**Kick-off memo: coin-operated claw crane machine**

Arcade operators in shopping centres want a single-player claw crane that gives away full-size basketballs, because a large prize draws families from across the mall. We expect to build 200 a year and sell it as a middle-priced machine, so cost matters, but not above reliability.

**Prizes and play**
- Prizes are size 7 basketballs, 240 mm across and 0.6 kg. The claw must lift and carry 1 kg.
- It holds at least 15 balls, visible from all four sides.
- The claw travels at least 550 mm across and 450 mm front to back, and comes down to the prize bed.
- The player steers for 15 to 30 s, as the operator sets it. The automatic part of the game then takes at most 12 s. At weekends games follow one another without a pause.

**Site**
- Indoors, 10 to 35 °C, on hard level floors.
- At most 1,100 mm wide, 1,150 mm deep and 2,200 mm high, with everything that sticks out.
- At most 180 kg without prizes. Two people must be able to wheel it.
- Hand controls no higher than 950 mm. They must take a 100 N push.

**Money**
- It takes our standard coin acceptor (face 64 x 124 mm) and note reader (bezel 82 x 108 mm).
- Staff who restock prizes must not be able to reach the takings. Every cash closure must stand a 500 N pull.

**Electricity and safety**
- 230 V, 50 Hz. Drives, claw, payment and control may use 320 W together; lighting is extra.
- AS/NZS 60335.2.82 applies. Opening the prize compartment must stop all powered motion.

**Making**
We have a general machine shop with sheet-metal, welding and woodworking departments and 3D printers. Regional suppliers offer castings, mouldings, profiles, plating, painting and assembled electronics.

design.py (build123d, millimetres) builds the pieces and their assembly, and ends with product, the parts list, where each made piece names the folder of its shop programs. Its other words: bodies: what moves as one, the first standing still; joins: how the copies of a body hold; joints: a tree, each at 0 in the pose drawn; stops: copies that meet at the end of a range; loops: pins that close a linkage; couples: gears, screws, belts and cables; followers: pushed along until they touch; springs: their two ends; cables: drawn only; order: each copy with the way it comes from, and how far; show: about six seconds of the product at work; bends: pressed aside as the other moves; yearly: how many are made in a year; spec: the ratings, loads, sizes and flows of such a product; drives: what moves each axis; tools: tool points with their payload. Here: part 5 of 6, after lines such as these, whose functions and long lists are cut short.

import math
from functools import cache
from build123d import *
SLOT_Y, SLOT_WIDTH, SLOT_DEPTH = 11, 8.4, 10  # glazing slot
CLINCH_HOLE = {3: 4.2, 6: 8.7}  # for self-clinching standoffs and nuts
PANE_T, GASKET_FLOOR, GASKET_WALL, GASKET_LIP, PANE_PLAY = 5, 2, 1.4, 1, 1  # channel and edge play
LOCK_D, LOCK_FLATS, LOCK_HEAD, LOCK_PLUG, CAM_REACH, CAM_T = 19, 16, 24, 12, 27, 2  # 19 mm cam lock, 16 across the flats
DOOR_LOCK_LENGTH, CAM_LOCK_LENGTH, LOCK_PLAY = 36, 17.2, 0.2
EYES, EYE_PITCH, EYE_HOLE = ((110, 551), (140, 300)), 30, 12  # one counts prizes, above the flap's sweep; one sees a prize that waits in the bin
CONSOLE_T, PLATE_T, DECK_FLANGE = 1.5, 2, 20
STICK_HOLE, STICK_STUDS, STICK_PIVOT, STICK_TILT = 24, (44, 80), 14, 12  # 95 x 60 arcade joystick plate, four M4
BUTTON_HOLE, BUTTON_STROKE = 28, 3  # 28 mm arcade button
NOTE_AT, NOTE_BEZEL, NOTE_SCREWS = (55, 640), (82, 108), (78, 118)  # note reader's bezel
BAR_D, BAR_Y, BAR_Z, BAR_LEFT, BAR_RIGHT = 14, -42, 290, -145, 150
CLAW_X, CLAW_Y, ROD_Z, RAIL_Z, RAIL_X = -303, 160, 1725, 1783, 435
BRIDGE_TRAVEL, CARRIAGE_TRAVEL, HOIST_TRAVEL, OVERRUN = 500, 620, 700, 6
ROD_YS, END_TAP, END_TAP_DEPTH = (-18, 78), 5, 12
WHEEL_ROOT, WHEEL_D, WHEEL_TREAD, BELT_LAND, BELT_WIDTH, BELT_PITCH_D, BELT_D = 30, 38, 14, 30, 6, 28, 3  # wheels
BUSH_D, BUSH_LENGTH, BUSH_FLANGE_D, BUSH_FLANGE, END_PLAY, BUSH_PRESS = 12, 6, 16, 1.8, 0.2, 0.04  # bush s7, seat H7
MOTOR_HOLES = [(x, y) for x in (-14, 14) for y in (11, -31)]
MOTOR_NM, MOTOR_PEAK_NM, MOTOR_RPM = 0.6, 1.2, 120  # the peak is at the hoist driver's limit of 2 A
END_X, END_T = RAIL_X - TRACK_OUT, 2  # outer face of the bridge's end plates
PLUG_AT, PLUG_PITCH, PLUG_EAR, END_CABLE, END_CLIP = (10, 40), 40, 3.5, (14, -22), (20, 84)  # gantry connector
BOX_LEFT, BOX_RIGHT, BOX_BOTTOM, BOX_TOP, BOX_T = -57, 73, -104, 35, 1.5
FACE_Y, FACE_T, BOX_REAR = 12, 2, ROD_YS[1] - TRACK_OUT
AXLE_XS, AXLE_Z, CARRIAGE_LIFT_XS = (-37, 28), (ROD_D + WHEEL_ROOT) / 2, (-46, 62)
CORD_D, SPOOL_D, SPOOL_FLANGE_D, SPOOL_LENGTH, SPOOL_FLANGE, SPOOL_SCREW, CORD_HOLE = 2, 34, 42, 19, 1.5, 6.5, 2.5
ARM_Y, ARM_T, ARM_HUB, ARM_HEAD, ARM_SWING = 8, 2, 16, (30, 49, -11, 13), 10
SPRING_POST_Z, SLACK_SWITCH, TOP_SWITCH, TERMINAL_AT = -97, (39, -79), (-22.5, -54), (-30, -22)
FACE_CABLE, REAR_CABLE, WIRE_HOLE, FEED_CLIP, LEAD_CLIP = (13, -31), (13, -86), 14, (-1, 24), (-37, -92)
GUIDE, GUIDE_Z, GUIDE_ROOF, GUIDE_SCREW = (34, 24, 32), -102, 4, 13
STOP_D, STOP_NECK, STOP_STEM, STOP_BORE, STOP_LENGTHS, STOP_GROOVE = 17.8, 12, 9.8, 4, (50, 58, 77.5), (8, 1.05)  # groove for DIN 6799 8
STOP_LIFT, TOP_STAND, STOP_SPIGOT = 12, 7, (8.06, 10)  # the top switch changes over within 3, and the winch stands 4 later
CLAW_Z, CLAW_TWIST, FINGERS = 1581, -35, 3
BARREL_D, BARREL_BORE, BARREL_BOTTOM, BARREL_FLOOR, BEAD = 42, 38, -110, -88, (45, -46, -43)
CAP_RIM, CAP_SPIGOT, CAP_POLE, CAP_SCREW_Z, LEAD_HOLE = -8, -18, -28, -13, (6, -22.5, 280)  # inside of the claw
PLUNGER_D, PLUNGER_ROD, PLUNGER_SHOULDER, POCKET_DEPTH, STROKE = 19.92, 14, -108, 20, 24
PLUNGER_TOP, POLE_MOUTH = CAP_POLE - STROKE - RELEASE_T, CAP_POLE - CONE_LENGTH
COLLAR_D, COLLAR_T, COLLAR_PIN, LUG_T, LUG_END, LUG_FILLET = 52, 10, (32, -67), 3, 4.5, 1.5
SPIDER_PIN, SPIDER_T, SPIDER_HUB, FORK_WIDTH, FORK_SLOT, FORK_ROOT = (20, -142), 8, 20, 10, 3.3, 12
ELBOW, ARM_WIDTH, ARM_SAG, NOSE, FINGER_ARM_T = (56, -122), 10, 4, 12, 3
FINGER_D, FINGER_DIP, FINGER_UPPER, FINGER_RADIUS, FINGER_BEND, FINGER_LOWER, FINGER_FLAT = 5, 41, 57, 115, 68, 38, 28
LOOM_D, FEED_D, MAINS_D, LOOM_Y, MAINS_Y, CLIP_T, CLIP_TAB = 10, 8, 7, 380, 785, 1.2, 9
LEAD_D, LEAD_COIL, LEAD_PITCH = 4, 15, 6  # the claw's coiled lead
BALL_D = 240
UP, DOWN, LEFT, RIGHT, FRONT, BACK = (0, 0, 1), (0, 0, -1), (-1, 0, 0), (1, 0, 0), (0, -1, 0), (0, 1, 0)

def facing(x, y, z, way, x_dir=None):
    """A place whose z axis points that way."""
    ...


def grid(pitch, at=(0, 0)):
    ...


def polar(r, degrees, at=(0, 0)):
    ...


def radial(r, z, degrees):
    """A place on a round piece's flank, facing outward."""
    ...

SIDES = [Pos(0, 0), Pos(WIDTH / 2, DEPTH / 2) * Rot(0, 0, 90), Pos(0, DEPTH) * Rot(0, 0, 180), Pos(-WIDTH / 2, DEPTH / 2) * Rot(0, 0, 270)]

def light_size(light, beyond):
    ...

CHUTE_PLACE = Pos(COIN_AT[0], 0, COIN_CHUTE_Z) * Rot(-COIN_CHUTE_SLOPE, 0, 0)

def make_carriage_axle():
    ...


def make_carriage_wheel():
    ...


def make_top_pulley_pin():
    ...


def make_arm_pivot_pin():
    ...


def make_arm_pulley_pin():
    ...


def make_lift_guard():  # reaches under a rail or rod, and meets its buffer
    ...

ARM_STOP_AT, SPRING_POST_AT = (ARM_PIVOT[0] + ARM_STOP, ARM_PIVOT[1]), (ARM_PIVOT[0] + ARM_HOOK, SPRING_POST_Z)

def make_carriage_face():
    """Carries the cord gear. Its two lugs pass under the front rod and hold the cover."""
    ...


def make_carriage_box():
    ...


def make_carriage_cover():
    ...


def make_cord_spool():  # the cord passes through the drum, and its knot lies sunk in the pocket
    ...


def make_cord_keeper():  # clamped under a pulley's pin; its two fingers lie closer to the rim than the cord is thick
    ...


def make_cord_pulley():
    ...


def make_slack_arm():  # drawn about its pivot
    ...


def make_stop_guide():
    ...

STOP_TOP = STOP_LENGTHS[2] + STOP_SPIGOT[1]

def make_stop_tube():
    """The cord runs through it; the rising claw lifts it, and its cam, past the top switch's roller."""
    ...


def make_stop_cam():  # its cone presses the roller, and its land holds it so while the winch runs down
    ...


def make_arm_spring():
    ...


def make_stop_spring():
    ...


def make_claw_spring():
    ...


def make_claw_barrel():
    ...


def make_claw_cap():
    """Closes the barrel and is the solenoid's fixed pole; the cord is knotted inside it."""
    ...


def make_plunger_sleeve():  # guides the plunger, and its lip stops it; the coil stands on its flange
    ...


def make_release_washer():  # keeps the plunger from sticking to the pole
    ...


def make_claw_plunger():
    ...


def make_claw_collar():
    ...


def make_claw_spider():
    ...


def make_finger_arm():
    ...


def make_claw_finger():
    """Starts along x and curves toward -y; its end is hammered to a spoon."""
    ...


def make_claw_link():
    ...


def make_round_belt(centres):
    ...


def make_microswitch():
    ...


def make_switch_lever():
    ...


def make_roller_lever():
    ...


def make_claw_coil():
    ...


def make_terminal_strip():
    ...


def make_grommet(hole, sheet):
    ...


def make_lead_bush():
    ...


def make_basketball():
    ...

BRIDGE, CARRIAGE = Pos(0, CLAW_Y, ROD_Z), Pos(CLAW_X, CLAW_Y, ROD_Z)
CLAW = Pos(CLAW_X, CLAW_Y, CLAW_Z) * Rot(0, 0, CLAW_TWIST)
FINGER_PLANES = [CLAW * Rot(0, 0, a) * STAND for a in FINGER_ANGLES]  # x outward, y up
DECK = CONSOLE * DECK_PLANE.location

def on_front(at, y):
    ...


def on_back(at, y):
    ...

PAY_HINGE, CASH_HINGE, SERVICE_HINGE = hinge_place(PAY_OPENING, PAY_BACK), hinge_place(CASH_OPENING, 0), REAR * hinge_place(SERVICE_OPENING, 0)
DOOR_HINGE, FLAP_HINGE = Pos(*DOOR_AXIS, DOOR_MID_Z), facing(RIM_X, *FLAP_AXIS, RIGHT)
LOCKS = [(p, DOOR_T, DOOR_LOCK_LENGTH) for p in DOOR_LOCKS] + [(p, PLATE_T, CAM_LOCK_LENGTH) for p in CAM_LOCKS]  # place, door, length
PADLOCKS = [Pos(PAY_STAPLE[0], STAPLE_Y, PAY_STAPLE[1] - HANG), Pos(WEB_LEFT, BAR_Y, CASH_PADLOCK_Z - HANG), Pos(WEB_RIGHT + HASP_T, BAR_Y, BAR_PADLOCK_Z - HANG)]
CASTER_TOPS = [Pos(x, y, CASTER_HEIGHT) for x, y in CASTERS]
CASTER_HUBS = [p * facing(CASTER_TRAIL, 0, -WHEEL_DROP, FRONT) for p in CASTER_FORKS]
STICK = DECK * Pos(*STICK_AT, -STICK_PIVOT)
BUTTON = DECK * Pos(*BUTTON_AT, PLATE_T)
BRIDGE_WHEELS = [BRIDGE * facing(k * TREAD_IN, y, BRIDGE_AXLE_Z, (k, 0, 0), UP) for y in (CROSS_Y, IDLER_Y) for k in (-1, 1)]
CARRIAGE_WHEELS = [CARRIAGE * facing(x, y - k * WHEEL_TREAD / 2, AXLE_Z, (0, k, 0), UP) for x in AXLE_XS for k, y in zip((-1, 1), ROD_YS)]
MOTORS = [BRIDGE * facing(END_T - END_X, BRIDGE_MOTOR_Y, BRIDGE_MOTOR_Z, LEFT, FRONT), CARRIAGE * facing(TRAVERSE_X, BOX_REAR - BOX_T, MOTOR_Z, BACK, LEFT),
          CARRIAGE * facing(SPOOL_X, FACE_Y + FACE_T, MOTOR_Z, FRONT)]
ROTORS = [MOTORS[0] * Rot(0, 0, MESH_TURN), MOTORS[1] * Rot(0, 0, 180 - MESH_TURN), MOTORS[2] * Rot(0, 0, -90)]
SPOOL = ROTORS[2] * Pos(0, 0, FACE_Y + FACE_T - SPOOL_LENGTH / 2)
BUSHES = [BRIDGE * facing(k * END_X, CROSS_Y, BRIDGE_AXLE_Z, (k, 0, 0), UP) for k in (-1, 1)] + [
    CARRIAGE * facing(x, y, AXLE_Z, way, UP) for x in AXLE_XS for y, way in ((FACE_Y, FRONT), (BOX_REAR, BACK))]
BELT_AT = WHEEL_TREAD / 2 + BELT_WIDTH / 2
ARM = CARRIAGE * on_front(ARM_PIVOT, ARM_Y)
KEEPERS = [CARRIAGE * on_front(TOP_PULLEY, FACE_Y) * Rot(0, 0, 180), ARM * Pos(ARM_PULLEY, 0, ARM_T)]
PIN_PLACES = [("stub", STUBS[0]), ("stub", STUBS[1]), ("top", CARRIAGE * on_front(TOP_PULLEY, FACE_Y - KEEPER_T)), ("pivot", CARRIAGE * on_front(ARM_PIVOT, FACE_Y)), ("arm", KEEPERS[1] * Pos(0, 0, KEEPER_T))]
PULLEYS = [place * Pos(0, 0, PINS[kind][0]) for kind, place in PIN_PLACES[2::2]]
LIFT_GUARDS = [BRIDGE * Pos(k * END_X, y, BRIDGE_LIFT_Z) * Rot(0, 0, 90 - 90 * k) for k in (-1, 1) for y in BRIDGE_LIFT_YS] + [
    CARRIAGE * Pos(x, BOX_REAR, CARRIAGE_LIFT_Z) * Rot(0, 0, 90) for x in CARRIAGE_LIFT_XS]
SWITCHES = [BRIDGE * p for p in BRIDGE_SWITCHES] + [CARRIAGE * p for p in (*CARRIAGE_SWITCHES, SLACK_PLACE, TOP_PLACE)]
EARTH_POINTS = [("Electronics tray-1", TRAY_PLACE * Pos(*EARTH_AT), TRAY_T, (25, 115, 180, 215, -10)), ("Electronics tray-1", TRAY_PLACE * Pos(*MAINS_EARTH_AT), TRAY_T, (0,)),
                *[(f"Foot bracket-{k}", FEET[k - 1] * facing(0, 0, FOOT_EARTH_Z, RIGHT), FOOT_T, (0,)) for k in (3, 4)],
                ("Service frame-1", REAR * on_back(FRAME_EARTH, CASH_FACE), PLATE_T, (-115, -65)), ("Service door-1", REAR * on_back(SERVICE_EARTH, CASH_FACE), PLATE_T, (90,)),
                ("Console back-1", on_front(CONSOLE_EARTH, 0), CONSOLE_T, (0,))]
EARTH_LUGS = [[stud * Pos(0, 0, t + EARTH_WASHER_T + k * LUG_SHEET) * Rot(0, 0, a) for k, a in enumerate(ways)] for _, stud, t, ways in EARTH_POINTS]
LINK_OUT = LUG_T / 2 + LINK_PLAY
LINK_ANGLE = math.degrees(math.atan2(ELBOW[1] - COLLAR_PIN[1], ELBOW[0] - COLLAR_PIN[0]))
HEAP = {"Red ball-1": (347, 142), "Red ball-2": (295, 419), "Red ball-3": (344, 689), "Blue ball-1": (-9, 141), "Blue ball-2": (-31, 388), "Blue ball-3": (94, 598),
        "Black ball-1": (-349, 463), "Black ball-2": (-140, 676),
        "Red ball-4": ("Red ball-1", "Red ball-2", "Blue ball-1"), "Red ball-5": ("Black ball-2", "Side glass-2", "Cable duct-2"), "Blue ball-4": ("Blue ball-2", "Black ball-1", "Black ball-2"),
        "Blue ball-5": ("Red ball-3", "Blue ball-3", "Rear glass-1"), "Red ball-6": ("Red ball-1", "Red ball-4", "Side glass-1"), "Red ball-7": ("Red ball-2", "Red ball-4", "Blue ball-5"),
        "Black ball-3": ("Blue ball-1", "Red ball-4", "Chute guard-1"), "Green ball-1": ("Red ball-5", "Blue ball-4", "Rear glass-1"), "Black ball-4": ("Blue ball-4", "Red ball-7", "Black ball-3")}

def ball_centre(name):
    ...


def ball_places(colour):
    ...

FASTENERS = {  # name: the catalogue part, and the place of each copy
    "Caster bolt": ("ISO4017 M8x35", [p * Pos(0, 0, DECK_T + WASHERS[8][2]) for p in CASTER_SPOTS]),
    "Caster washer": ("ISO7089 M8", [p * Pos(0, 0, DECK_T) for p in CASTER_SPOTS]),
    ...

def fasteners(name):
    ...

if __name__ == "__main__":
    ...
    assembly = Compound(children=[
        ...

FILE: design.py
        *[p * make_lift_guard() for p in LIFT_GUARDS],  # Lift guard
        *[p * make_microswitch() for p in SWITCHES[:5]],  # Microswitch
        *[p * make_switch_lever() for p in SWITCHES[:5]],  # Switch lever
        SWITCHES[5] * make_microswitch(),  # Top switch-1
        SWITCHES[5] * make_roller_lever(),  # Roller lever-1
        BRIDGE * facing(-END_X, *END_CABLE, RIGHT) * make_grommet(WIRE_HOLE, END_T),  # Plate grommet-1
        CARRIAGE * on_back(FACE_CABLE, FACE_Y) * make_grommet(WIRE_HOLE, FACE_T),  # Plate grommet-2
        CARRIAGE * on_front(REAR_CABLE, BOX_REAR) * make_grommet(WIRE_HOLE, BOX_T),  # Box grommet-1
        CARRIAGE * make_carriage_face(),  # Carriage face-1
        CARRIAGE * make_carriage_box(),  # Carriage box-1
        CARRIAGE * make_carriage_cover(),  # Carriage cover-1
        *[CARRIAGE * Pos(x, sum(ROD_YS) / 2, AXLE_Z) * Rot(0, 0, 90) * make_carriage_axle() for x in AXLE_XS],  # Carriage axle
        *[p * make_carriage_wheel() for p in CARRIAGE_WHEELS],  # Carriage wheel
        CARRIAGE * on_front((sum(AXLE_XS) / 2, AXLE_Z), ROD_YS[1] + BELT_AT) * make_round_belt(AXLE_XS[1] - AXLE_XS[0]),  # Carriage belt-1
        SPOOL * make_cord_spool(),  # Cord spool-1
        PIN_PLACES[2][1] * make_top_pulley_pin(),  # Top pulley pin-1
        PIN_PLACES[3][1] * make_arm_pivot_pin(),  # Arm pivot pin-1
        PIN_PLACES[4][1] * make_arm_pulley_pin(),  # Arm pulley pin-1
        *[p * make_cord_pulley() for p in PULLEYS],  # Cord pulley
        *[p * make_cord_keeper() for p in KEEPERS],  # Cord keeper
        ARM * make_slack_arm(),  # Slack arm-1
        CARRIAGE * Pos(SPRING_POST_AT[0], ARM_Y - ARM_T / 2, SPRING_POST_Z + CLINCH_HOLE[3] / 2) * make_arm_spring(),  # Arm spring-1
        CARRIAGE * Pos(0, 0, GUIDE_Z) * make_stop_guide(),  # Stop guide-1
        Pos(CLAW_X, CLAW_Y, CLAW_Z) * make_stop_tube(),  # Stop tube-1
        Pos(CLAW_X, CLAW_Y, CLAW_Z + STOP_LENGTHS[2]) * make_stop_cam(),  # Stop cam-1
        Pos(CLAW_X, CLAW_Y, CLAW_Z + STOP_LENGTHS[0]) * make_stop_spring(),  # Stop spring-1
        CARRIAGE * on_front(TERMINAL_AT, FACE_Y) * make_terminal_strip(),  # Terminal strip-1
        CLAW * make_claw_barrel(),  # Claw barrel-1
        CLAW * make_claw_cap(),  # Claw cap-1
        CLAW * make_claw_coil(),  # Claw coil-1
        CLAW * make_plunger_sleeve(),  # Plunger sleeve-1
        CLAW * radial(BARREL_D / 2, *LEAD_HOLE[1:]) * make_lead_bush(),  # Lead bush-1
        CLAW * make_claw_plunger(),  # Claw plunger-1
        CLAW * Pos(0, 0, PLUNGER_TOP) * make_release_washer(),  # Release washer-1
        CLAW * Pos(0, 0, PLUNGER_TOP - POCKET_DEPTH) * make_claw_spring(),  # Claw spring-1
        CLAW * Pos(0, 0, COLLAR_PIN[1]) * make_claw_collar(),  # Claw collar-1
        CLAW * Pos(0, 0, SPIDER_PIN[1]) * make_claw_spider(),  # Claw spider-1
        *[p * Pos(*SPIDER_PIN) * make_finger_arm() for p in FINGER_PLANES],  # Finger arm
        *[p * Pos(*polar(NOSE, -FINGER_DIP, ELBOW)) * Rot(0, 0, -FINGER_DIP) * make_claw_finger() for p in FINGER_PLANES],  # Claw finger
        *[p * Pos(*COLLAR_PIN, LINK_OUT) * Rot(0, 0, LINK_ANGLE) * make_claw_link() for p in FINGER_PLANES],  # Claw link
        *[p * make_basketball() for p in ball_places("Red ball")],  # Red ball
        *[p * make_basketball() for p in ball_places("Blue ball")],  # Blue ball
        *[p * make_basketball() for p in ball_places("Black ball")],  # Black ball
        *[p * make_basketball() for p in ball_places("Green ball")],  # Green ball
        *fasteners("Caster bolt"),  # Caster bolt
        *fasteners("Caster washer"),  # Caster washer
        *fasteners("Caster nut"),  # Caster nut
        *fasteners("Flange screw"),  # Flange screw
        *fasteners("Foot bolt"),  # Foot bolt
        *fasteners("Foot washer"),  # Foot washer
        *fasteners("Foot nut"),  # Foot nut
        *fasteners("Roof bracket screw"),  # Roof bracket screw
        *fasteners("Post screw"),  # Post screw
        *fasteners("Corner screw"),  # Corner screw
        *fasteners("Bracket screw"),  # Bracket screw
        *fasteners("Batten screw"),  # Batten screw
        *fasteners("Floor screw"),  # Floor screw
        *fasteners("Channel screw"),  # Channel screw
        *fasteners("Liner screw"),  # Liner screw
        *fasteners("Liner top screw"),  # Liner top screw
        *fasteners("Liner front screw"),  # Liner front screw
        *fasteners("Vault screw"),  # Vault screw
        *fasteners("Tray screw"),  # Tray screw
        *fasteners("Roof screw"),  # Roof screw
        *fasteners("Inlet screw"),  # Inlet screw
        *fasteners("Tray stud"),  # Tray stud
        *fasteners("Tray nut"),  # Tray nut
        *fasteners("Earth stud"),  # Earth stud
        *fasteners("Earth nut"),  # Earth nut
        *fasteners("Board standoff"),  # Board standoff
        *fasteners("Board screw"),  # Board screw
        *fasteners("Sensor screw"),  # Sensor screw
        *fasteners("Flap bolt"),  # Flap bolt
        *fasteners("Flap nut"),  # Flap nut
        *fasteners("Frame stud"),  # Frame stud
        *fasteners("Frame washer"),  # Frame washer
        *fasteners("Frame nut"),  # Frame nut
        *fasteners("Cash door bolt"),  # Cash door bolt
        *fasteners("Cash door nut"),  # Cash door nut
        *fasteners("Bracket bolt"),  # Bracket bolt
        *fasteners("Panel washer"),  # Panel washer
        *fasteners("Bracket nut"),  # Bracket nut
        *fasteners("Console bolt"),  # Console bolt
        *fasteners("Console nut"),  # Console nut
        *fasteners("Deck screw"),  # Deck screw
        *fasteners("Shell nut"),  # Shell nut
        *fasteners("Deck stud"),  # Deck stud
        *fasteners("Deck nut"),  # Deck nut
        *fasteners("Speaker screw"),  # Speaker screw
        *fasteners("Speaker nut"),  # Speaker nut
        *fasteners("Acceptor screw"),  # Acceptor screw
        *fasteners("Acceptor nut"),  # Acceptor nut
        *fasteners("Reader screw"),  # Reader screw
        *fasteners("Cam screw"),  # Cam screw
        *fasteners("Hinge screw"),  # Hinge screw
        *fasteners("Stile screw"),  # Stile screw
        *fasteners("Leaf nut"),  # Leaf nut
        *fasteners("Contact screw"),  # Contact screw
        *fasteners("Contact bolt"),  # Contact bolt
        *fasteners("Contact nut"),  # Contact nut
        *fasteners("Door magnet"),  # Door magnet
        *fasteners("Rail screw"),  # Rail screw
        *fasteners("Rod screw"),  # Rod screw
        *fasteners("Motor screw"),  # Motor screw
        *fasteners("Wheel set screw"),  # Wheel set screw
        *fasteners("Wheel tyre"),  # Wheel tyre
        *fasteners("Gear set screw"),  # Gear set screw
        *fasteners("Collar set screw"),  # Collar set screw
        *fasteners("Spool set screw"),  # Spool set screw
        *fasteners("Striker set screw"),  # Striker set screw
        *fasteners("Trip screw"),  # Trip screw
        *fasteners("Trip nut"),  # Trip nut
        *fasteners("Stub screw"),  # Stub screw
        *fasteners("Pin screw"),  # Pin screw
        *fasteners("Pin clip"),  # Pin clip
        *fasteners("Stop clip"),  # Stop clip
        *fasteners("Guard screw"),  # Guard screw
        *fasteners("End nut"),  # End nut
        *fasteners("Idle nut"),  # Idle nut
        *fasteners("Face nut"),  # Face nut
        *fasteners("Box nut"),  # Box nut
        *fasteners("Clip screw"),  # Clip screw
        *fasteners("Tow nut"),  # Tow nut
        *fasteners("Trough screw"),  # Trough screw
        *fasteners("Hook screw"),  # Hook screw
        *fasteners("Switch screw"),  # Switch screw
        *fasteners("Face standoff"),  # Face standoff
        *fasteners("Arm post"),  # Arm post
        *fasteners("Spool pin"),  # Spool pin
        *fasteners("Box dowel"),  # Box dowel
        *fasteners("Guide screw"),  # Guide screw
        *fasteners("Terminal screw"),  # Terminal screw
        *fasteners("Box screw"),  # Box screw
        *fasteners("Cover screw"),  # Cover screw
        *fasteners("Connector screw"),  # Connector screw
        *fasteners("Connector stud"),  # Connector stud
        *fasteners("Connector nut"),  # Connector nut
        *fasteners("Rail buffer"),  # Rail buffer
        *fasteners("Rod buffer"),  # Rod buffer
        *fasteners("Cap screw"),  # Cap screw
        *fasteners("Claw set screw"),  # Claw set screw
        *fasteners("Spider screw"),  # Spider screw
        *fasteners("Link rivet"),  # Link rivet
        *fasteners("Fork rivet"),  # Fork rivet
    ])


# ---------------------------------------------------------------- The product

def ids(name, *numbers):
    return [f"{name}-{k}" for k in numbers]


def run(name, first, last):
    return ids(name, *range(first, last + 1))


def every(*names):
    return [copy for name in names for copy in run(name, 1, len(FASTENERS[name][1]))]


def one(*names):
    return [f"{name}-1" for name in names]


def point(place, *offset):
    return [round(v, 3) for v in (place * Pos(*offset or (0, 0, 0))).position]


def heading(place, way=UP):
    return [round(v, 6) for v in (place * Pos(*way)).position - place.position]


def made(material, finish, *names, **more):
    return {name: {"folder": name.lower().replace(" ", "_"), "material": material, "finish": finish, **more} for name in names}


def bought(what, material, finish, grams, **more):
    return {"bought": what, "material": material, "finish": finish, "grams": grams, **more}


def thread(d, pitch, start, end, male=False):
    return {"male": male, "d": d, "pitch": pitch, "from": list(start), "to": list(end)}


ALU, STEEL, SHEET, STAINLESS, ACETAL, FREE_CUT = "aluminium 6063-T6", "mild steel S235", "steel DC01", "stainless steel 304", "acetal (POM)", "free-cutting steel 11SMnPb30"
GALVANISED, NATURAL = "galvanised steel DX51D", "#ece6d2 plastic"
GEARMOTOR = "DC worm gear motor 5840, 24 V 15 W, 50:1, 120 rpm, 8 mm D shaft"
CASTER, MICROSWITCH = "swivel castor 75 mm with brake, 100 kg", "lever microswitch, V-series with gold contacts, 30 V 0.1 A, 0.6 N"
ROLLER_SWITCH = "short roller lever microswitch, V-series with gold contacts, 30 V 0.1 A, 1.2 N"
JOYSTICK, BUTTON_NAME, PADLOCK_NAME = "arcade joystick, 8-way, four microswitches 12 V", "arcade push button 28 mm with microswitch 12 V", "straight-shackle padlock 42 mm"
ACCEPTOR, READER = "coin acceptor, front entry, 12 V 4 W", "note reader with down stacker for 200 notes, 12 V 10 W"
PIECES = {
    **made(ALU, "aluminium", "Lock post", "Hinge post", "Rear post", "Long bottom rail", "Short bottom rail", "Long waist rail", "Short waist rail", "Door sill", "Door lintel",
           "Long header rail", "Short header rail", "Long top rail", "Short top rail", "Panel trim", "Door rail", "Hinge stile", "Lock stile", "Hinge backing", "Guard channel"),
    **made(ALU, "chrome", "Flap rim"),
    **made("aluminium 5052-H32", "aluminium", "Corner key"),
    **made("brass C360", "brass", "Plunger sleeve", "Release washer"),
    **made("ABS", "black plastic", "Corner cap"),
    **made("PVC", "#d8d8d2 plastic", "Cable duct", "Upper duct"),
    **made("plywood", "mahogany", "Front panel", "Rear panel", "Side panel"),  # stained and varnished
    **made("plywood", "#2a2826 paint", "Base deck", "Prize floor"),
    **made("plywood", "white paint", "Roof"),
    **made("pine", "pine", "Floor batten"),
    **made("acrylic", "chrome", "Long header pane", "Short header pane"),  # mirror sheet
    **made("acrylic", "clear", "Chute guard"),
    **made(SHEET, "zinc steel", "Foot bracket", "Roof bracket", "Waist bracket", "Gantry bracket", "Sill bracket", "Motor end plate", "Idle end plate", "Lift guard", "Carriage face", "Carriage box",
           "Slack arm", "Cord keeper"),
    **made(SHEET, "#2a2826 paint", "Chute liner", "Chute ramp", "Vault wall", "Vault lid"),
    **made(GALVANISED, "zinc steel", "Cash box", "Electronics tray", "Feed trough", "Loom trough"),
    **made(STAINLESS, "stainless steel", "Console shell", "Console back", "Control deck", "Payment door", "Lock keep", "Payment staple", "Staple backing", "Coin chute", "Prize flap", "Cash frame", "Cash door",
           "Cash hasp", "Left bar bracket", "Right bar bracket", "Locking bar", "Bar lug", "Service frame", "Service door", "Carriage cover"),
    **made(STEEL, "chrome", "Gantry rail", "Bridge rod", "Tie rod", "Cross shaft", "Carriage axle", "Claw collar", "Claw spider", "Finger arm", "Claw finger", "Claw link"),
    **made(FREE_CUT, "chrome", "Claw barrel", "Claw cap", "Claw plunger"),
    **made(FREE_CUT, "zinc steel", "Stub axle", "Top pulley pin", "Arm pivot pin", "Arm pulley pin"),
    **made(ACETAL, NATURAL, "Bridge wheel", "Bridge idler", "Plain wheel", "Plain idler", "Carriage wheel", "Drive gear", "Cord spool", "Cord pulley", "Rail striker", "Rod striker", "Stop guide"),
    **made(ACETAL, "black plastic", "Stop tube", "Stop cam"),
    **made("spring steel", "steel", "Arm spring", "Stop spring", "Claw spring"),
    **made("FR4", "green", "Control board"),
    **{f"{name} glass": {"bought": "toughened glass pane 5 mm, %g x %g" % light_size(name.lower(), SLOT_DEPTH - GASKET_FLOOR), "material": "glass", "finish": "clear"} for name in ("Side", "Rear", "Strip", "Door")},
    **{f"{name} gasket": {"bought": f"EPDM glazing channel for 5 mm, cut to the {name.lower()} pane", "material": "rubber EPDM", "finish": "#9a9a96 rubber"}
       for name in ("Side", "Rear", "Strip", "Door", "Long header", "Short header")},
    "Caster plate": bought(CASTER, "steel", "zinc steel", 170), "Caster fork": bought(CASTER, "steel", "zinc steel", 190),
    "Caster wheel": bought(CASTER, "PP", "black plastic", 45), "Caster tyre": bought(CASTER, "TPU", "#a9a9a5 plastic", 50),
    "Door hinge": bought("wrap-around continuous hinge 820, steel", "steel", "black paint", 580),
    "Door hinge leaf": bought("wrap-around continuous hinge 820, steel", "steel", "black paint", 640),
    "Flap hinge": bought("continuous hinge 220, stainless", STAINLESS, "stainless steel", 100), "Flap hinge leaf": bought("continuous hinge 220, stainless", STAINLESS, "stainless steel", 55),

    "Long hinge": bought("weld-on continuous hinge 300, stainless, black", STAINLESS, "blackened steel", 125),
    "Long hinge leaf": bought("weld-on continuous hinge 300, stainless, black", STAINLESS, "blackened steel", 95),
    "Short hinge": bought("weld-on continuous hinge 130, stainless", STAINLESS, "stainless steel", 60), "Short hinge leaf": bought("weld-on continuous hinge 130, stainless", STAINLESS, "stainless steel", 35),
    **{name + part: bought(f"tubular cam lock 19 x {length:g}", "zinc", "chrome", round(1.1 * length), threads=[screwed])
       for name, length in (("Door lock", DOOR_LOCK_LENGTH), ("Cam lock", CAM_LOCK_LENGTH))
       for part, screwed in (("", thread(LOCK_D, 1, (0, 0, 0), (0, 0, END_PLAY - length), True)), (" plug", thread(4, 0.7, (0, 0, 0.2 - length - CAM_T), (0, 0, 8.2 - length - CAM_T))))},
    "Lock nut": bought("cam lock nut M19x1", "brass", "brass", 5, threads=[thread(LOCK_D, 1, (0, 0, 0), (0, 0, 4))]),
    "Lock cam": bought("straight lock cam 27", "steel", "zinc steel", 7),
    "Padlock": bought(PADLOCK_NAME, "steel", "#b5b0a0 steel", 560), "Padlock shackle": bought(PADLOCK_NAME, "steel", "chrome", 15),
    "Door contact": bought("reed door contact 24 V 0.5 A", "ABS", "white plastic", 8),
    "Prize sensor": bought("diffuse photoelectric sensor 12 V", "ABS", "black plastic", 25, threads=[thread(3, 0.5, (k * EYE_PITCH / 2, 0, 0), (k * EYE_PITCH / 2, 0, 8)) for k in (-1, 1)]),
    "Coin acceptor": bought(ACCEPTOR, "ABS", "black plastic", 300), "Coin entry": bought(ACCEPTOR, "zinc", "chrome", 15),
    "Note reader": bought(READER, "PC", "black plastic", 600, threads=[thread(3, 0.5, (*p, -PLATE_T), (*p, -PLATE_T - 5)) for p in grid(NOTE_SCREWS)]),
    "Note stacker": bought(READER, "PC", "black plastic", 400), "Note lip": bought(READER, "PC", "#6fcf6a plastic", 15),
    "Joystick": bought(JOYSTICK, "PA6", "black plastic", 170),
    "Joystick lever": bought(JOYSTICK, "steel", "#c8a818 plastic", 35, threads=[thread(6, 1, (0, 0, STICK_PIVOT + 26), (0, 0, STICK_PIVOT + 36), True)]),
    "Joystick ball": bought("joystick ball top 35 mm, M6", "acrylic", "#e6e0dc plastic", 25, threads=[thread(6, 1, (0, 0, 0), (0, 0, 12))]),
    "Dust washer": bought("joystick dust washer 46 mm", "PP", "black plastic", 2),
    "Drop button": bought(BUTTON_NAME, "PC", "black plastic", 18, threads=[thread(BUTTON_HOLE, 1.5, (0, 0, 0), (0, 0, -25), True)]),
    "Drop button cap": bought(BUTTON_NAME, "PC", "#e8c416 plastic", 4),
    "Button nut": bought("button nut M28x1.5", "PA6", "black plastic", 3, threads=[thread(BUTTON_HOLE, 1.5, (0, 0, 0), (0, 0, -6))]),
    "Credit display": bought("two-digit LED display module 5 V 0.5 W, red filter", "PC", "#a3122a plastic", 25),
    "Speaker": bought("loudspeaker 57 mm, 16 ohm 2 W", "steel", "black paint", 70),
    "Console grommet": bought("rubber grommet 24 x 1.5", "rubber", "black rubber", 2), "Plate grommet": bought("rubber grommet 14 x 2", "rubber", "black rubber", 1),
    "Box grommet": bought("rubber grommet 14 x 1.5", "rubber", "black rubber", 1), "Lead bush": bought("rubber cable bush 6 for a 4 mm lead", "rubber", "black rubber", 0.2),
    "Power supply": bought("enclosed power supply, 230 V in, 48 V 6.7 A 320 W out, fused, with terminal cover and brackets", "aluminium", "aluminium", 900),
    "Audit counter": bought("electromechanical counter 12 V 1 W", "ABS", "#1c2340 plastic", 60),
    "Lamp": bought("LED batten lamp 600 mm, 230 V 18 W", "PC", "white plastic", 300),
    **{name: bought(f"nylon P-clip {d} mm", "PA6", "white plastic", d / 5) for name, d in (("Cable clip", LOOM_D), ("Mains clip", MAINS_D), ("Loom clip", LOOM_D), ("Feed clip", FEED_D), ("Lead clip", LEAD_D))},
    "Cable tie": bought("nylon cable tie 3.6 x 140", "PA6", "white plastic", 0.4, flexible=True),
    "Mains inlet": bought("IEC 60320 C14 inlet with 3.15 A fuse, double-pole switch, filter and insulating boot, 250 V", "PA6", "black plastic", 70),
    "Cord connector": bought("IEC 60320 C13 angled connector of the mains cord", "PVC", "black plastic", 25),
    "Mains plug": bought("AS/NZS 3112 mains plug 250 V 10 A", "PVC", "black plastic", 40),
    "Loom connector": bought("15-way keyed plug and socket 250 V 5 A", "PA6", NATURAL, 20),
    "Terminal strip": bought("junction block with keyed plugs, 2 x 6 ways, 250 V 6 A", "PA6", NATURAL, 12),
    "Earth washer": bought("serrated lock washer DIN 6798 A4.3", "spring steel", "zinc steel", 0.2), "Earth lug": bought("crimp ring lug DIN 46234 4-2.5", "copper", "tin", 0.8),
    "Gearmotor": bought(GEARMOTOR, "steel", "zinc steel", 335, threads=[thread(4, 0.7, (*p, 0), (*p, -8)) for p in MOTOR_HOLES]),
    "Motor shaft": bought(GEARMOTOR, "steel", "steel", 25),
    "Bronze bush": bought("sintered bronze flanged bush 8 x 12 x 6", "sintered bronze", "bronze", 4),
    "Shaft collar": bought("shaft collar DIN 705 A8", "steel", "zinc steel", 9, threads=[thread(4, 0.7, (8, 0, 4), (4, 0, 4))]),
    "Bridge belt": bought("round polyurethane belt 3 x 250", "TPU", "#d2452a rubber", 2), "Carriage belt": bought("round polyurethane belt 3 x 204", "TPU", "#d2452a rubber", 2),  # fitted 7 % longer
    "Microswitch": bought(MICROSWITCH, "PBT", "#14706c plastic", 7), "Switch lever": bought(MICROSWITCH, "stainless spring steel 301", "stainless steel", 0.4, flexible=True),
    "Top switch": bought(ROLLER_SWITCH, "PBT", "#14706c plastic", 7), "Roller lever": bought(ROLLER_SWITCH, "stainless spring steel 301", "stainless steel", 0.6, flexible=True),
    "Claw coil": bought("claw solenoid coil 48 V 25 ohm, class H, 25 % duty, with 130 C thermal cut-out", "copper", "copper", 215),
    **{name: bought("basketball, size 7", "rubber", colour + " rubber", 600, prop=True)
       for name, colour in (("Red ball", "#a5412f"), ("Blue ball", "#2a55a5"), ("Black ball", "#2b302e"), ("Green ball", "#1f8a3c"))},
    **{name: {"bought": part} for name, (part, _) in FASTENERS.items()},
    # What is clinched into 304 is of the hardened stainless kind, made for sheet up to 90 HRB
    **{name: {"bought": FASTENERS[name][0], "material": "stainless steel 420", "finish": "stainless steel"}
       for name in ("Shell nut", "Console nut", "Deck stud", "Frame stud", "Connector stud", "Earth stud")},
    "Vault screw": bought("one-way security tapping screw ST4.2 x 16", "steel", "zinc steel", 1.8, threads=[thread(4.2, -1.4, (0, 0, 0), (0, 0, -16), True)]),
    **{name: bought(f"one-way security screw M{d} x {length}", STAINLESS, "stainless steel", grams, threads=[thread(d, pitch, (0, 0, 0), (0, 0, -length), True)])
       for name, d, pitch, length, grams in (("Deck screw", 3, 0.5, 6, 0.5), ("Reader screw", 3, 0.5, 6, 0.5), ("Acceptor screw", 4, 0.7, 10, 1.5))},
}


def lock_fixed(k):
    """Lock k's body and nut; the two on the glass door come first."""
    return [f"Door lock-{k}" if k < 3 else f"Cam lock-{k - 2}", f"Lock nut-{k}"]


def lock_turning(k):
    return [f"Door lock plug-{k}" if k < 3 else f"Cam lock plug-{k - 2}", f"Lock cam-{k}", f"Cam screw-{k}"]


WHEELS = one("Bridge wheel", "Plain wheel", "Bridge idler", "Plain idler") + run("Carriage wheel", 1, 4)


def wheels(*numbers):
    """These wheels with their tyres."""
    return [copy for k in numbers for copy in (WHEELS[k - 1], f"Wheel tyre-{k}")]


def switch(k):
    return [f"Microswitch-{k}", f"Switch lever-{k}"] if k < 6 else one("Top switch", "Roller lever")


def earth_stack(k):
    """What goes onto earth stud k, in its order."""
    before = sum(map(len, EARTH_LUGS[:k - 1]))
    return [f"Earth washer-{k}", *run("Earth lug", before + 1, before + len(EARTH_LUGS[k - 1])), f"Earth nut-{k}"]


LOCK_NAMES = ["lower lock", "upper lock", "payment lock", "cash lock", "service lock"]
PADLOCK_NAMES = ["payment", "cash", "bar"]
BODIES = {
    "frame": one("Base deck"),
    "bridge": one("Motor end plate", "Idle end plate", "Gearmotor", "Loom connector", "Plate grommet", "Tie rod", "Feed trough", "Tow nut") + ids("Clip screw", 1, 4)
    + every("Rod screw", "Stub screw", "Rod buffer", "Connector screw", "End nut", "Idle nut", "Trough screw") + ids("Trip screw", 3, 4) + ids("Trip nut", 3, 4)
    + [c for name in ("Bridge rod", "Loom clip", "Cable tie", "Stub axle", "Bridge belt", "Rod striker", "Bronze bush", "Microswitch", "Switch lever", "Pin clip") for c in ids(name, 1, 2)]
    + run("Lift guard", 1, 4) + run("Guard screw", 1, 8) + run("Switch screw", 1, 4) + run("Motor screw", 1, 4) + ids("Striker set screw", 3, 4),
    "cross shaft": one("Cross shaft", "Drive gear", "Gear set screw", "Shaft collar", "Collar set screw") + wheels(1, 2) + ids("Wheel set screw", 1, 2),
    "bridge rotor": ["Motor shaft-1", "Drive gear-2", "Gear set screw-2"],
    "left idler": wheels(3), "right idler": wheels(4),
    "carriage": one("Carriage face", "Carriage box", "Carriage cover", "Carriage belt", "Top pulley pin", "Arm pivot pin", "Stop guide", "Terminal strip", "Box grommet", "Arm spring", "Stop spring")
    + every("Face standoff", "Arm post", "Spool pin", "Box dowel", "Guide screw", "Terminal screw", "Box screw", "Cover screw", "Face nut", "Box nut", "Hook screw")
    + one("Lead clip", "Cord keeper") + ids("Feed clip", 1, 2) + ids("Clip screw", 2, 3, 5) + ["Plate grommet-2", "Tow nut-2"] + ids("Gearmotor", 2, 3) + run("Motor screw", 5, 12)
    + run("Bronze bush", 3, 6) + [c for k in (3, 4, 5, 6) for c in switch(k)] + run("Switch screw", 5, 12) + ids("Lift guard", 5, 6) + run("Guard screw", 9, 12)
    + ids("Pin screw", 1, 2) + ids("Pin clip", 3, 4),
    "drive axle": ["Carriage axle-1", "Drive gear-3", "Gear set screw-3", "Shaft collar-2", "Collar set screw-2"] + wheels(5, 6) + ids("Wheel set screw", 3, 4),
    "idle axle": ["Carriage axle-2"] + ids("Shaft collar", 3, 4) + ids("Collar set screw", 3, 4) + wheels(7, 8) + ids("Wheel set screw", 5, 6),
    "carriage rotor": ["Motor shaft-2", "Drive gear-4", "Gear set screw-4"],
    "winch": ["Motor shaft-3", "Cord spool-1", "Spool set screw-1"],
    "top pulley": ["Cord pulley-1"], "arm pulley": ["Cord pulley-2"],
    "slack arm": ["Slack arm-1", "Arm pulley pin-1", "Cord keeper-2", "Pin screw-3", "Pin clip-5"],
    "top stop": one("Stop tube", "Stop clip", "Stop cam"),
    "claw": one("Claw barrel", "Claw cap", "Claw coil", "Claw collar", "Claw spring", "Plunger sleeve", "Lead bush") + every("Cap screw", "Claw set screw") + run("Link rivet", 1, 3),
    "plunger": one("Claw plunger", "Claw spider", "Spider screw", "Release washer") + every("Fork rivet"),
    **{f"finger {k}": [f"Finger arm-{k}", f"Claw finger-{k}", f"Link rivet-{k + 3}"] for k in (1, 2, 3)},
    **{f"link {k}": [f"Claw link-{k}"] for k in (1, 2, 3)},
    "joystick": one("Joystick lever", "Joystick ball"), "drop button": one("Drop button cap"),
    "prize flap": one("Prize flap", "Flap hinge leaf"),
    "glass door": one("Hinge stile", "Hinge backing", "Lock stile", "Door glass", "Door gasket", "Door hinge leaf", "Door magnet") + ids("Door rail", 1, 2) + run("Corner key", 1, 4)
    + every("Stile screw", "Leaf nut") + lock_fixed(1) + lock_fixed(2),
    "payment door": one("Payment door", "Long hinge leaf", "Coin acceptor", "Coin entry", "Note reader", "Note stacker", "Note lip") + every("Acceptor screw", "Acceptor nut", "Reader screw") + lock_fixed(3),
    "cash door": one("Cash door", "Short hinge leaf", "Cash hasp", "Cash door bolt", "Cash door nut") + lock_fixed(4),
    "service door": ["Service door-1", "Long hinge leaf-2", "Earth stud-6"] + earth_stack(6) + lock_fixed(5),
    **{name: lock_turning(k) for k, name in enumerate(LOCK_NAMES, 1)},
    "locking bar": one("Locking bar", "Bar lug"),
    **{f"{name} {part}": [f"{piece}-{k}"] for k, name in enumerate(PADLOCK_NAMES, 1) for part, piece in (("padlock", "Padlock"), ("shackle", "Padlock shackle"))},
    **{f"caster {k}": [f"Caster fork-{k}"] for k in (1, 2, 3, 4)},
    **{f"caster wheel {k}": [f"Caster wheel-{k}", f"Caster tyre-{k}"] for k in (1, 2, 3, 4)},
}


def joint(name, kind, on, place, span=None, way=UP, moves=None, **more):
    return {"name": name, "type": kind, "on": on, "moves": moves or name, "at": point(place), "axis": heading(place, way), **({"range": span} if span else {}), **more}


CORD_EXIT = CLAW * Pos(0, 0, STOP_TOP)
SHACKLE_OUT, PADLOCK_OFF, BAR_OUT = 40, {"payment": 150, "cash": 100, "bar": 120}, 300
WHEEL_SPEED, CORD_PER_DEGREE = MOTOR_RPM / 60 * math.pi * WHEEL_ROOT, math.pi * (SPOOL_D + CORD_D) / 360
DOOR_OPEN = {"glass door": 180, "payment door": 164.5, "cash door": 115, "service door": 180, "prize flap": 95}
PRIZE_UNDER_CAP, PRIZE_HOLD, PRIZE_SLIP = 271, 6, 110
TO_PRIZE = ball_centre("Black ball-4") - Vector(CLAW_X, CLAW_Y, CLAW_Z - PRIZE_UNDER_CAP)


def unlocked(name):
    return {f"{name} shackle": SHACKLE_OUT, f"{name} padlock": PADLOCK_OFF[name]}


JOINTS = [
    joint("bridge", "slide", "frame", BRIDGE, [-OVERRUN, BRIDGE_TRAVEL + OVERRUN], BACK),
    joint("carriage", "slide", "bridge", CARRIAGE, [-OVERRUN, CARRIAGE_TRAVEL + OVERRUN], RIGHT),
    joint("hoist", "cord", "carriage", CORD_EXIT, [-STOP_LIFT, HOIST_TRAVEL], DOWN, "claw"),  # the claw also swings and twists on its cord
    joint("grip", "slide", "claw", CLAW * Pos(0, 0, BARREL_FLOOR), [0, STROKE], UP, "plunger"),
    *[joint(f"finger {k}", "hinge", "plunger", p * Pos(*SPIDER_PIN)) for k, p in enumerate(FINGER_PLANES, 1)],
    *[joint(f"link {k}", "hinge", "claw", p * Pos(*COLLAR_PIN)) for k, p in enumerate(FINGER_PLANES, 1)],
    joint("cross shaft", "hinge", "bridge", BUSHES[0]), joint("bridge rotor", "hinge", "bridge", ROTORS[0]),
    joint("left idler", "hinge", "bridge", BRIDGE_WHEELS[2]), joint("right idler", "hinge", "bridge", BRIDGE_WHEELS[3], way=DOWN),
    joint("drive axle", "hinge", "carriage", BUSHES[3]), joint("idle axle", "hinge", "carriage", BUSHES[5]), joint("carriage rotor", "hinge", "carriage", ROTORS[1]),
    joint("winch", "hinge", "carriage", ROTORS[2], way=DOWN),
    joint("top pulley", "hinge", "carriage", PULLEYS[0]),
    joint("slack arm", "hinge", "carriage", ARM, [0, ARM_SWING], DOWN, holds_by="load"),
    joint("arm pulley", "hinge", "slack arm", PULLEYS[1]),
    joint("top stop", "slide", "carriage", CARRIAGE * Pos(0, 0, GUIDE_Z), [0, STOP_LIFT]),
    # Joystick and button are brought back by springs of their own
    joint("joystick", "ball", "frame", STICK, {"tilt": [-STICK_TILT, STICK_TILT], "lean": [-STICK_TILT, STICK_TILT], "turn": [-180, 180]}, holds_by="hand"),
    joint("drop button", "slide", "frame", BUTTON, [0, BUTTON_STROKE], DOWN, holds_by="hand"),
    joint("prize flap", "hinge", "frame", FLAP_HINGE, [0, DOOR_OPEN["prize flap"]], holds_by="hand"),
    joint("glass door", "hinge", "frame", DOOR_HINGE, [0, DOOR_OPEN["glass door"]], after={"lower lock": 90, "upper lock": 90}),
    joint("payment door", "hinge", "frame", PAY_HINGE, [0, DOOR_OPEN["payment door"]], after={"payment lock": 90, **unlocked("payment")}),
    joint("cash door", "hinge", "frame", CASH_HINGE, [0, DOOR_OPEN["cash door"]], after={"cash lock": 90, **unlocked("cash"), **unlocked("bar"), "locking bar": BAR_OUT}),
    joint("service door", "hinge", "frame", SERVICE_HINGE, [0, DOOR_OPEN["service door"]], after={"service lock": 90}),
    # A lock turns a quarter between stops inside it, and its tumblers hold it
    *[joint(name, "hinge", on, lock[0], holds_by=[lock_fixed(k)[0], lock_turning(k)[0]])
      for k, (name, on, lock) in enumerate(zip(LOCK_NAMES, ("glass door", "glass door", "payment door", "cash door", "service door"), LOCKS), 1)],
    *[joint(f"{name} padlock", "slide", "frame", p, [0, PADLOCK_OFF[name]], DOWN, loose=True, after={f"{name} shackle": SHACKLE_OUT}) for name, p in zip(PADLOCK_NAMES, PADLOCKS)],
    # A shackle is caught by its lock when shut, and stays in its padlock when open
    *[joint(f"{name} shackle", "slide", f"{name} padlock", p, [0, SHACKLE_OUT], RIGHT, comes_out=True) for name, p in zip(PADLOCK_NAMES, PADLOCKS)],
    joint("locking bar", "slide", "frame", Pos(0, BAR_Y, BAR_Z), [0, BAR_OUT], RIGHT, comes_out=True, after=unlocked("bar")),
    *[joint(f"caster {k}", "hinge", "frame", p) for k, p in enumerate(CASTER_TOPS, 1)],
    *[joint(f"caster wheel {k}", "hinge", f"caster {k}", p) for k, p in enumerate(CASTER_HUBS, 1)],
]


def joined(how, first, *others):
    return [[first, other, how] for other in others]


POSTS, PANELS = ["Lock post-1", "Hinge post-1", "Rear post-1", "Rear post-2"], ["Front panel-1", "Side panel-1", "Rear panel-1", "Side panel-2"]
DOOR_FRAME = ["Door rail-1", "Hinge stile-1", "Door rail-2", "Lock stile-1"]
JOINS = [
    *[[f"Panel trim-{k + 1}", PANELS[k // 2], "glue"] for k in range(8)],
    *[[f"{name} duct-{k}", f"Rear post-{k}", "glue"] for name in ("Cable", "Upper") for k in (1, 2)],  # self-adhesive trunking
    *[[f"Corner key-{k + 1}", DOOR_FRAME[k - i], "glue"] for k in range(4) for i in (0, 1)], ["Hinge backing-1", "Hinge stile-1", "glue"],  # epoxy
    ["Door magnet-1", "Door rail-2", "glue"], ["Flap rim-1", "Front panel-1", "glue"],
    *joined("glue", "Chute guard-1", *ids("Guard channel", 1, 2)),  # silicone
    # TIG stitches and spot welds, all stainless to stainless but the fingers, the ramp and the vault
    ["Prize flap-1", "Flap hinge leaf-1", "weld"], *joined("weld", "Console shell-1", *one("Console back", "Lock keep", "Payment staple", "Staple backing", "Long hinge")), ["Payment staple-1", "Staple backing-1", "weld"],
    ["Coin chute-1", "Console back-1", "weld"], ["Payment door-1", "Long hinge leaf-1", "weld"], ["Cash frame-1", "Short hinge-1", "weld"],
    *joined("weld", "Cash door-1", *one("Short hinge leaf", "Cash hasp")), ["Service frame-1", "Long hinge-2", "weld"], ["Service door-1", "Long hinge leaf-2", "weld"],
    ["Locking bar-1", "Bar lug-1", "weld"], *[[f"Finger arm-{k}", f"Claw finger-{k}", "weld"] for k in (1, 2, 3)],
    ["Chute ramp-1", "Chute liner-1", "weld"], ["Vault lid-1", "Vault wall-1", "weld"],
    # Bushes are pressed. Studs, standoffs and nuts are self-clinching: the sheet flows into their undercut
    *joined("press", "Electronics tray-1", *every("Tray stud", "Board standoff")), *[[sheet, f"Earth stud-{k}", "press"] for k, (sheet, *_) in enumerate(EARTH_POINTS, 1)],
    *[[sheet, nut, "press"] for sheet, nut in zip(one("Motor end plate", "Carriage face", "Loom trough"), every("Tow nut"))], ["Stop cam-1", "Stop tube-1", "press"],
    *joined("press", "Console back-1", *every("Console nut", "Connector stud")), *joined("press", "Console shell-1", *every("Shell nut")), *joined("press", "Door hinge leaf-1", *every("Leaf nut")),
    *joined("press", "Control deck-1", *every("Deck stud")), *joined("press", "Cash frame-1", *run("Frame stud", 1, 4)), *joined("press", "Service frame-1", *run("Frame stud", 5, 8)),
    *joined("press", "Carriage face-1", *every("Face standoff", "Arm post", "Spool pin", "Box dowel", "Face nut"), *ids("Bronze bush", 3, 5)), *joined("press", "Carriage box-1", *every("Box nut"), *ids("Bronze bush", 4, 6)),
    *joined("press", "Motor end plate-1", *every("End nut"), "Bronze bush-1"), *joined("press", "Idle end plate-1", *every("Idle nut"), "Bronze bush-2"),
    ["Claw barrel-1", "Lead bush-1", "press"], *joined("tie", "Tie rod-1", *ids("Cable tie", 1, 2)),
    *joined("press", "Gantry rail-1", *every("Rail buffer")), *joined("press", "Bridge rod-2", *every("Rod buffer")),  # rings stretched over them
    ["Cord connector-1", "Mains inlet-1", "press"],  # plugged in, and held by its contacts
    ["Cash box-1", "Base deck-1", "rests"], ["Dust washer-1", "Control deck-1", "rests"],
    *[[name, "Prize floor-1", "rests"] for name, seat in HEAP.items() if len(seat) == 2],
]


def put(copies, way, travel):
    return {"put": copies, "from": list(way), "travel": travel}


def via(copies, *moves):
    return {"put": copies, "path": [list(m) for m in moves]}


def group(name, *steps):
    return {"group": name, "steps": list(steps)}


def fit(name, first=1, last=None, way=UP, travel=None):
    """Steps that bring these fasteners in along their own axes."""
    part, places = FASTENERS[name]
    ways = {}
    for k in range(first, (last or len(places)) + 1):
        ways.setdefault(tuple(heading(places[k - 1], way)), []).append(f"{name}-{k}")
    length = float(part.rpartition("x")[2]) if "x" in part else 16
    return [put(copies, w, travel or length + 4) for w, copies in ways.items()]


def fit_then(name, first, last, *moves, travel=45):
    """The same for fasteners inside a housing, which turn a corner on their way in."""
    return [via(step["put"], [v * step["travel"] for v in step["from"]], *moves) for step in fit(name, first, last, travel=travel)]


def earth_steps(k, *moves):
    out = [25 * v for v in heading(EARTH_POINTS[k - 1][1])]
    return [via([copy], out, *moves) for copy in earth_stack(k)]


def glazed(name, pane, gasket):
    return [group(name, {"put": [pane]}, {"put": [gasket], "in_place": "wound"}), put(["@" + name], UP, 1400)]  # the channel is pushed on round the edge


def lock_steps(k):
    out, back = heading(LOCKS[k - 1][0]), heading(LOCKS[k - 1][0], DOWN)
    return [put([lock_fixed(k)[0], lock_turning(k)[0]], out, 45), put([f"Lock nut-{k}"], back, 30), put([f"Lock cam-{k}"], back, 30), *fit("Cam screw", k, k, travel=30)]


def striker_group(k, striker):
    return group(f"striker {k}", {"put": [striker]}, *fit("Trip nut", k, k), *fit("Trip screw", k, k))


def batten_steps(k):
    return [put([f"Floor batten-{k}"], heading(SIDES[k - 1], BACK), 30), *fit("Batten screw", 2 * k - 1, 2 * k)]


def panel_steps(k):
    return [{"put": [PANELS[k - 1]]}, put(ids("Panel trim", 2 * k - 1, 2 * k), heading(SIDES[k - 1], FRONT), 20), *batten_steps(k)]


def switch_steps(k, way):
    return [put(switch(k), way, 60), *fit("Switch screw", 2 * k - 1, 2 * k)]


def motor_steps(k):
    return [put([f"Gearmotor-{k}", f"Motor shaft-{k}"], heading(MOTORS[k - 1], DOWN), 70), *fit("Motor screw", 4 * k - 3, 4 * k)]


def clip_step(k):
    return fit("Pin clip", k, k, LEFT, 14)[0]


def ball_steps():
    return [via([name], (0, 0, 1150 - at.Z), (150 - at.X, 0, 0), (0, -at.Y - BALL_D, 0)) for name, at in zip(HEAP, map(ball_centre, HEAP))]


CONSOLE_STEPS = [
    group("payment door", {"put": one("Payment door")}, put(one("Long hinge", "Long hinge leaf"), BACK, 20)),
    group("control deck", {"put": one("Control deck")}, *fit("Deck stud", way=DOWN), put(one("Joystick", "Joystick lever"), heading(DECK, DOWN), 60), put(one("Credit display"), heading(DECK, DOWN), 20),
          *fit("Deck nut"), put(one("Dust washer"), heading(DECK), 50), put(one("Joystick ball"), heading(DECK), 20), put(one("Drop button", "Drop button cap"), heading(DECK), 40),
          put(one("Button nut"), heading(DECK, DOWN), 40)),
    group("staple", {"put": one("Payment staple")}, put(one("Staple backing"), BACK, 20)),
    group("console back", {"put": one("Console back")}, *fit("Console nut"), *fit("Connector stud", way=DOWN), *fit("Earth stud", 7, 7, DOWN),
          put(one("Coin chute"), heading(CHUTE_PLACE, FRONT), 160)),
    group("console", {"put": one("Console shell")}, *fit_then("Shell nut", 1, 4, (0, 160, 0), travel=5), put(one("Lock keep"), BACK, 180), put(["@payment door"], BACK, 180),
          put(["@staple"], BACK, 180), put(["@console back"], DOWN, 480),
          put(one("Console grommet"), BACK, 10), *earth_steps(7, (0, 0, 340)), put(one("Speaker"), UP, 440), *fit("Speaker screw"), *fit("Speaker nut", travel=440),
          put([lock_fixed(3)[0], lock_turning(3)[0]], FRONT, 45), *[via([name], (0, 25, 0), (20, 0, 0), (0, 0, 220)) for name in ("Lock nut-3", "Lock cam-3", "Cam screw-3")],
          via(one("Note reader", "Note stacker", "Note lip"), (0, 26.5, 0), (0, 0, 400)), *fit("Reader screw"), put(one("Coin acceptor", "Coin entry"), FRONT, 150), *fit("Acceptor screw"),
          *fit_then("Acceptor nut", 1, 2, (-6, 0, 0), (0, 0, 320), travel=10), *fit_then("Acceptor nut", 3, 4, (6, 0, 0), (0, 0, 320), travel=10),
          via(["Loom connector-2"], (0, -10, 0), (0, 0, 120)), *fit_then("Connector nut", 1, 2, (0, 0, 120), travel=10), put(["@control deck"], heading(DECK), 70), *fit("Deck screw")),
]
FRONT_STEPS = [
    group("flap", {"put": one("Prize flap")}, put(one("Flap hinge", "Flap hinge leaf"), FRONT, 20)),
    group("cash door", {"put": one("Cash frame")}, *fit("Frame stud", 1, 4, DOWN), put(one("Short hinge", "Short hinge leaf"), BACK, 40), put(one("Cash door"), FRONT, 20), put(one("Cash hasp"), FRONT, 20),
          *fit("Cash door bolt"), *fit("Cash door nut")),
    *CONSOLE_STEPS,
    group("front", *panel_steps(1), put(one("Flap rim"), FRONT, 30), put(["@flap"], BACK, 40), *fit("Flap bolt"), *fit("Flap nut"),
          put(["@cash door"], FRONT, 40), *fit("Frame washer", 1, 4), *fit("Frame nut", 1, 4), *lock_steps(4),
          put(one("Left bar bracket", "Right bar bracket"), FRONT, 80), *fit("Bracket bolt"), *fit("Panel washer", 1, 4), *fit("Bracket nut"),
          put(["@console"], heading(CHUTE_PLACE, FRONT), 140), *fit("Panel washer", 5, 8), *fit("Console bolt")),
]
CLAW_STEPS = [
    *[group(f"finger {k}", {"put": [f"Finger arm-{k}"]}, put([f"Claw finger-{k}"], heading(p * Rot(0, 0, -FINGER_DIP), RIGHT), 20)) for k, p in enumerate(FINGER_PLANES, 1)],
    group("claw", {"put": one("Claw barrel")}, put(one("Claw collar"), DOWN, 50), *fit("Claw set screw"),
          put(one("Plunger sleeve"), UP, 110), put(one("Claw plunger"), UP, 140), put(one("Claw coil"), UP, 100), put(one("Lead bush"), heading(CLAW * radial(0, 0, LEAD_HOLE[2])), 20),
          put(one("Release washer"), UP, 70), put(one("Claw spring"), UP, 90), put(one("Claw cap"), UP, 50), *fit("Cap screw"), put(one("Claw spider"), DOWN, 20), *fit("Spider screw"),
          *[step for k, p in enumerate(FINGER_PLANES, 1) for step in (put([f"@finger {k}"], heading(p, RIGHT), 40), put([f"Claw link-{k}"], heading(p), 40))], *fit("Fork rivet"), *fit("Link rivet")),
]
CARRIAGE_STEPS = [
    group("slack arm", {"put": one("Slack arm")}, put(["Cord keeper-2"], FRONT, 10), put(one("Arm pulley pin"), FRONT, 20), *fit("Pin screw", 3, 3), put(["Cord pulley-2"], FRONT, 20), clip_step(5)),
    group("top stop", {"put": one("Stop tube")}, put(one("Stop spring"), UP, 40), put(one("Stop guide"), UP, 60), *fit("Stop clip", way=LEFT), put(one("Stop cam"), UP, 15)),
    group("carriage face", {"put": one("Carriage face")}, *fit("Face standoff", way=DOWN), *fit("Arm post", way=DOWN), *fit("Spool pin", way=DOWN), *fit("Box dowel", way=DOWN),
          *fit_then("Face nut", 1, 2, (0, 0, 70), travel=5), *fit("Face nut", 3), *fit("Tow nut", 2, 2),
          put(ids("Bronze bush", 3, 5), FRONT, 10), put(["Plate grommet-2"], BACK, 10), put(["Cord keeper-1"], FRONT, 50),
          put(one("Top pulley pin", "Arm pivot pin"), FRONT, 20), *fit("Pin screw", 1, 2), put(["Cord pulley-1"], FRONT, 50), clip_step(3), *motor_steps(3),
          via(one("Cord spool"), (0, -14, 0), (0, 0, 70)), *fit("Spool set screw", travel=40), put(["@slack arm"], FRONT, 60), clip_step(4),
          put(one("Arm spring"), FRONT, 50), *fit("Hook screw"), *switch_steps(5, FRONT), put(["@top stop"], FRONT, 70), *fit("Guide screw"), *switch_steps(6, FRONT),
          via(one("Terminal strip"), (0, -15, 0), (0, 0, 80)), *fit("Terminal screw"), put(one("Feed clip", "Lead clip"), FRONT, 50), put(["Feed clip-2"], UP, 20), *fit("Clip screw", 2, 3), *fit("Clip screw", 5, 5)),
    group("carriage", {"put": one("Carriage box")}, *fit_then("Box nut", 1, 12, (0, 0, 160), travel=5), put(ids("Bronze bush", 4, 6), BACK, 10), put(one("Box grommet"), BACK, 10), *motor_steps(2),
          via(["@carriage face"], (0, -5, 0), (-2.5, 0, 0), (0, -60, 0)), *fit("Box screw"),
          put(ids("Carriage axle", 1, 2), BACK, 150), put(["Drive gear-3", "Shaft collar-4"], BACK, 50), put(["Drive gear-4"], BACK, 50), *fit("Gear set screw", 3, 4), put(ids("Shaft collar", 2, 3), FRONT, 60),
          *fit("Collar set screw", 2, 4), put(ids("Carriage wheel", 1, 3), FRONT, 40), put(ids("Carriage wheel", 2, 4), BACK, 40), *fit("Wheel set screw", 3, 6),
          {"put": one("Carriage belt") + run("Wheel tyre", 5, 8), "in_place": "wound"},  # stretched over the wheels
          put(ids("Lift guard", 5, 6), BACK, 50), *fit("Guard screw", 9, 12), *switch_steps(3, BACK), *switch_steps(4, BACK), put(one("Carriage cover"), FRONT, 60), *fit("Cover screw")),
]
GANTRY_STEPS = [
    *CLAW_STEPS, *CARRIAGE_STEPS,
    group("motor end", {"put": one("Motor end plate")}, *fit("End nut", travel=60), *fit("Tow nut", 1, 1), put(["Bronze bush-1"], LEFT, 10), put(["Plate grommet-1"], LEFT, 10), *motor_steps(1),
          put(one("Loom connector", "Loom clip"), RIGHT, 60), put(["Loom clip-2"], UP, 20), *fit("Connector screw"), *fit("Clip screw", 1, 1), *fit("Clip screw", 4, 4)),
    group("idle end", {"put": one("Idle end plate")}, *fit("Idle nut"), put(["Bronze bush-2"], RIGHT, 10)),
    *[striker_group(k, name) for k, name in enumerate(ids("Rail striker", 1, 2) + ids("Rod striker", 1, 2), 1)],
    group("gantry", {"put": ["@carriage"]}, put(ids("Bridge rod", 1, 2), RIGHT, 260), put(["Rod buffer-1"], LEFT, 60), put(["@striker 3"], LEFT, 60), put(["Rod buffer-2"], RIGHT, 40), put(["@striker 4"], RIGHT, 40),
          *fit("Striker set screw", 3, 4), put(["@motor end"], LEFT, 70), put(one("Tie rod"), RIGHT, 830), put(["@idle end"], RIGHT, 20), *fit("Rod screw"),
          put(one("Feed trough"), UP, 30), *fit("Trough screw", travel=30), put(one("Cross shaft"), RIGHT, 920),
          put(["Drive gear-1"], LEFT, 50), put(["Drive gear-2"], LEFT, 50), put(["Shaft collar-1"], RIGHT, 50), *fit("Gear set screw", 1, 2), *fit("Collar set screw", 1, 1),
          put(["Stub axle-1"], LEFT, 20), put(["Stub axle-2"], RIGHT, 20), *fit("Stub screw"), put(one("Bridge wheel", "Bridge idler"), LEFT, 40), put(one("Plain wheel", "Plain idler"), RIGHT, 40),
          *fit("Wheel set screw", 1, 2), clip_step(1), clip_step(2), {"put": ids("Bridge belt", 1, 2) + run("Wheel tyre", 1, 4), "in_place": "wound"},  # stretched over the wheels
          put(ids("Lift guard", 1, 2), LEFT, 50), put(ids("Lift guard", 3, 4), RIGHT, 50), *fit("Guard screw", 1, 8), *switch_steps(1, LEFT), *switch_steps(2, LEFT),
          put(ids("Gantry rail", 1, 2), BACK, 280), put(["Rail buffer-1"], FRONT, 110), put(["@striker 1"], FRONT, 110), put(["Rail buffer-2"], BACK, 40), put(["@striker 2"], BACK, 40),
          *fit("Striker set screw", 1, 2), {"put": ids("Cable tie", 1, 2), "in_place": "tied"}, put(["@claw"], DOWN, 50)),
]
DOOR_STEPS = [
    group("door top", {"put": ["Door rail-2"]}, put(["Corner key-3"], RIGHT, 80), put(["Corner key-4"], LEFT, 80)),
    group("door pane", {"put": one("Door glass")}, {"put": one("Door gasket"), "in_place": "wound"}),
    group("hinge stile", {"put": one("Hinge stile")}, put(one("Hinge backing"), UP, 790)),
    group("glass door", {"put": ["Door rail-1"]}, put(["Corner key-1"], LEFT, 80), put(["Corner key-2"], RIGHT, 80), put(["@hinge stile"], UP, 80), put(one("Lock stile"), UP, 80), put(["@door pane"], UP, 830),
          put(["@door top"], UP, 80), *fit("Door magnet"), *lock_steps(1), *lock_steps(2)),
]
ORDER = [
    {"put": one("Base deck")},
    *[put([f"Caster {part}-{k}" for part in ("plate", "fork", "wheel", "tyre")], DOWN, 20) for k in (1, 2, 3, 4)],
    *[put(run("Caster nut", k, k + 1), LEFT if k % 4 == 1 else RIGHT, 140) for k in range(1, 16, 2)], *fit("Caster washer"), *fit("Caster bolt"),
    *[put(ids(f"{side} bottom rail", 1, 2), UP, 40) for side in ("Long", "Short")], *fit("Flange screw", 1, 12),
    *[group(f"foot {k}", {"put": [f"Foot bracket-{k}"]}, *fit("Earth stud", k, k, DOWN)) for k in (3, 4)],
    *[put([foot], UP, 20) for foot in ("Foot bracket-1", "Foot bracket-2", "@foot 3", "@foot 4")], *fit("Foot bolt"), *fit("Foot washer"), *fit("Foot nut"),
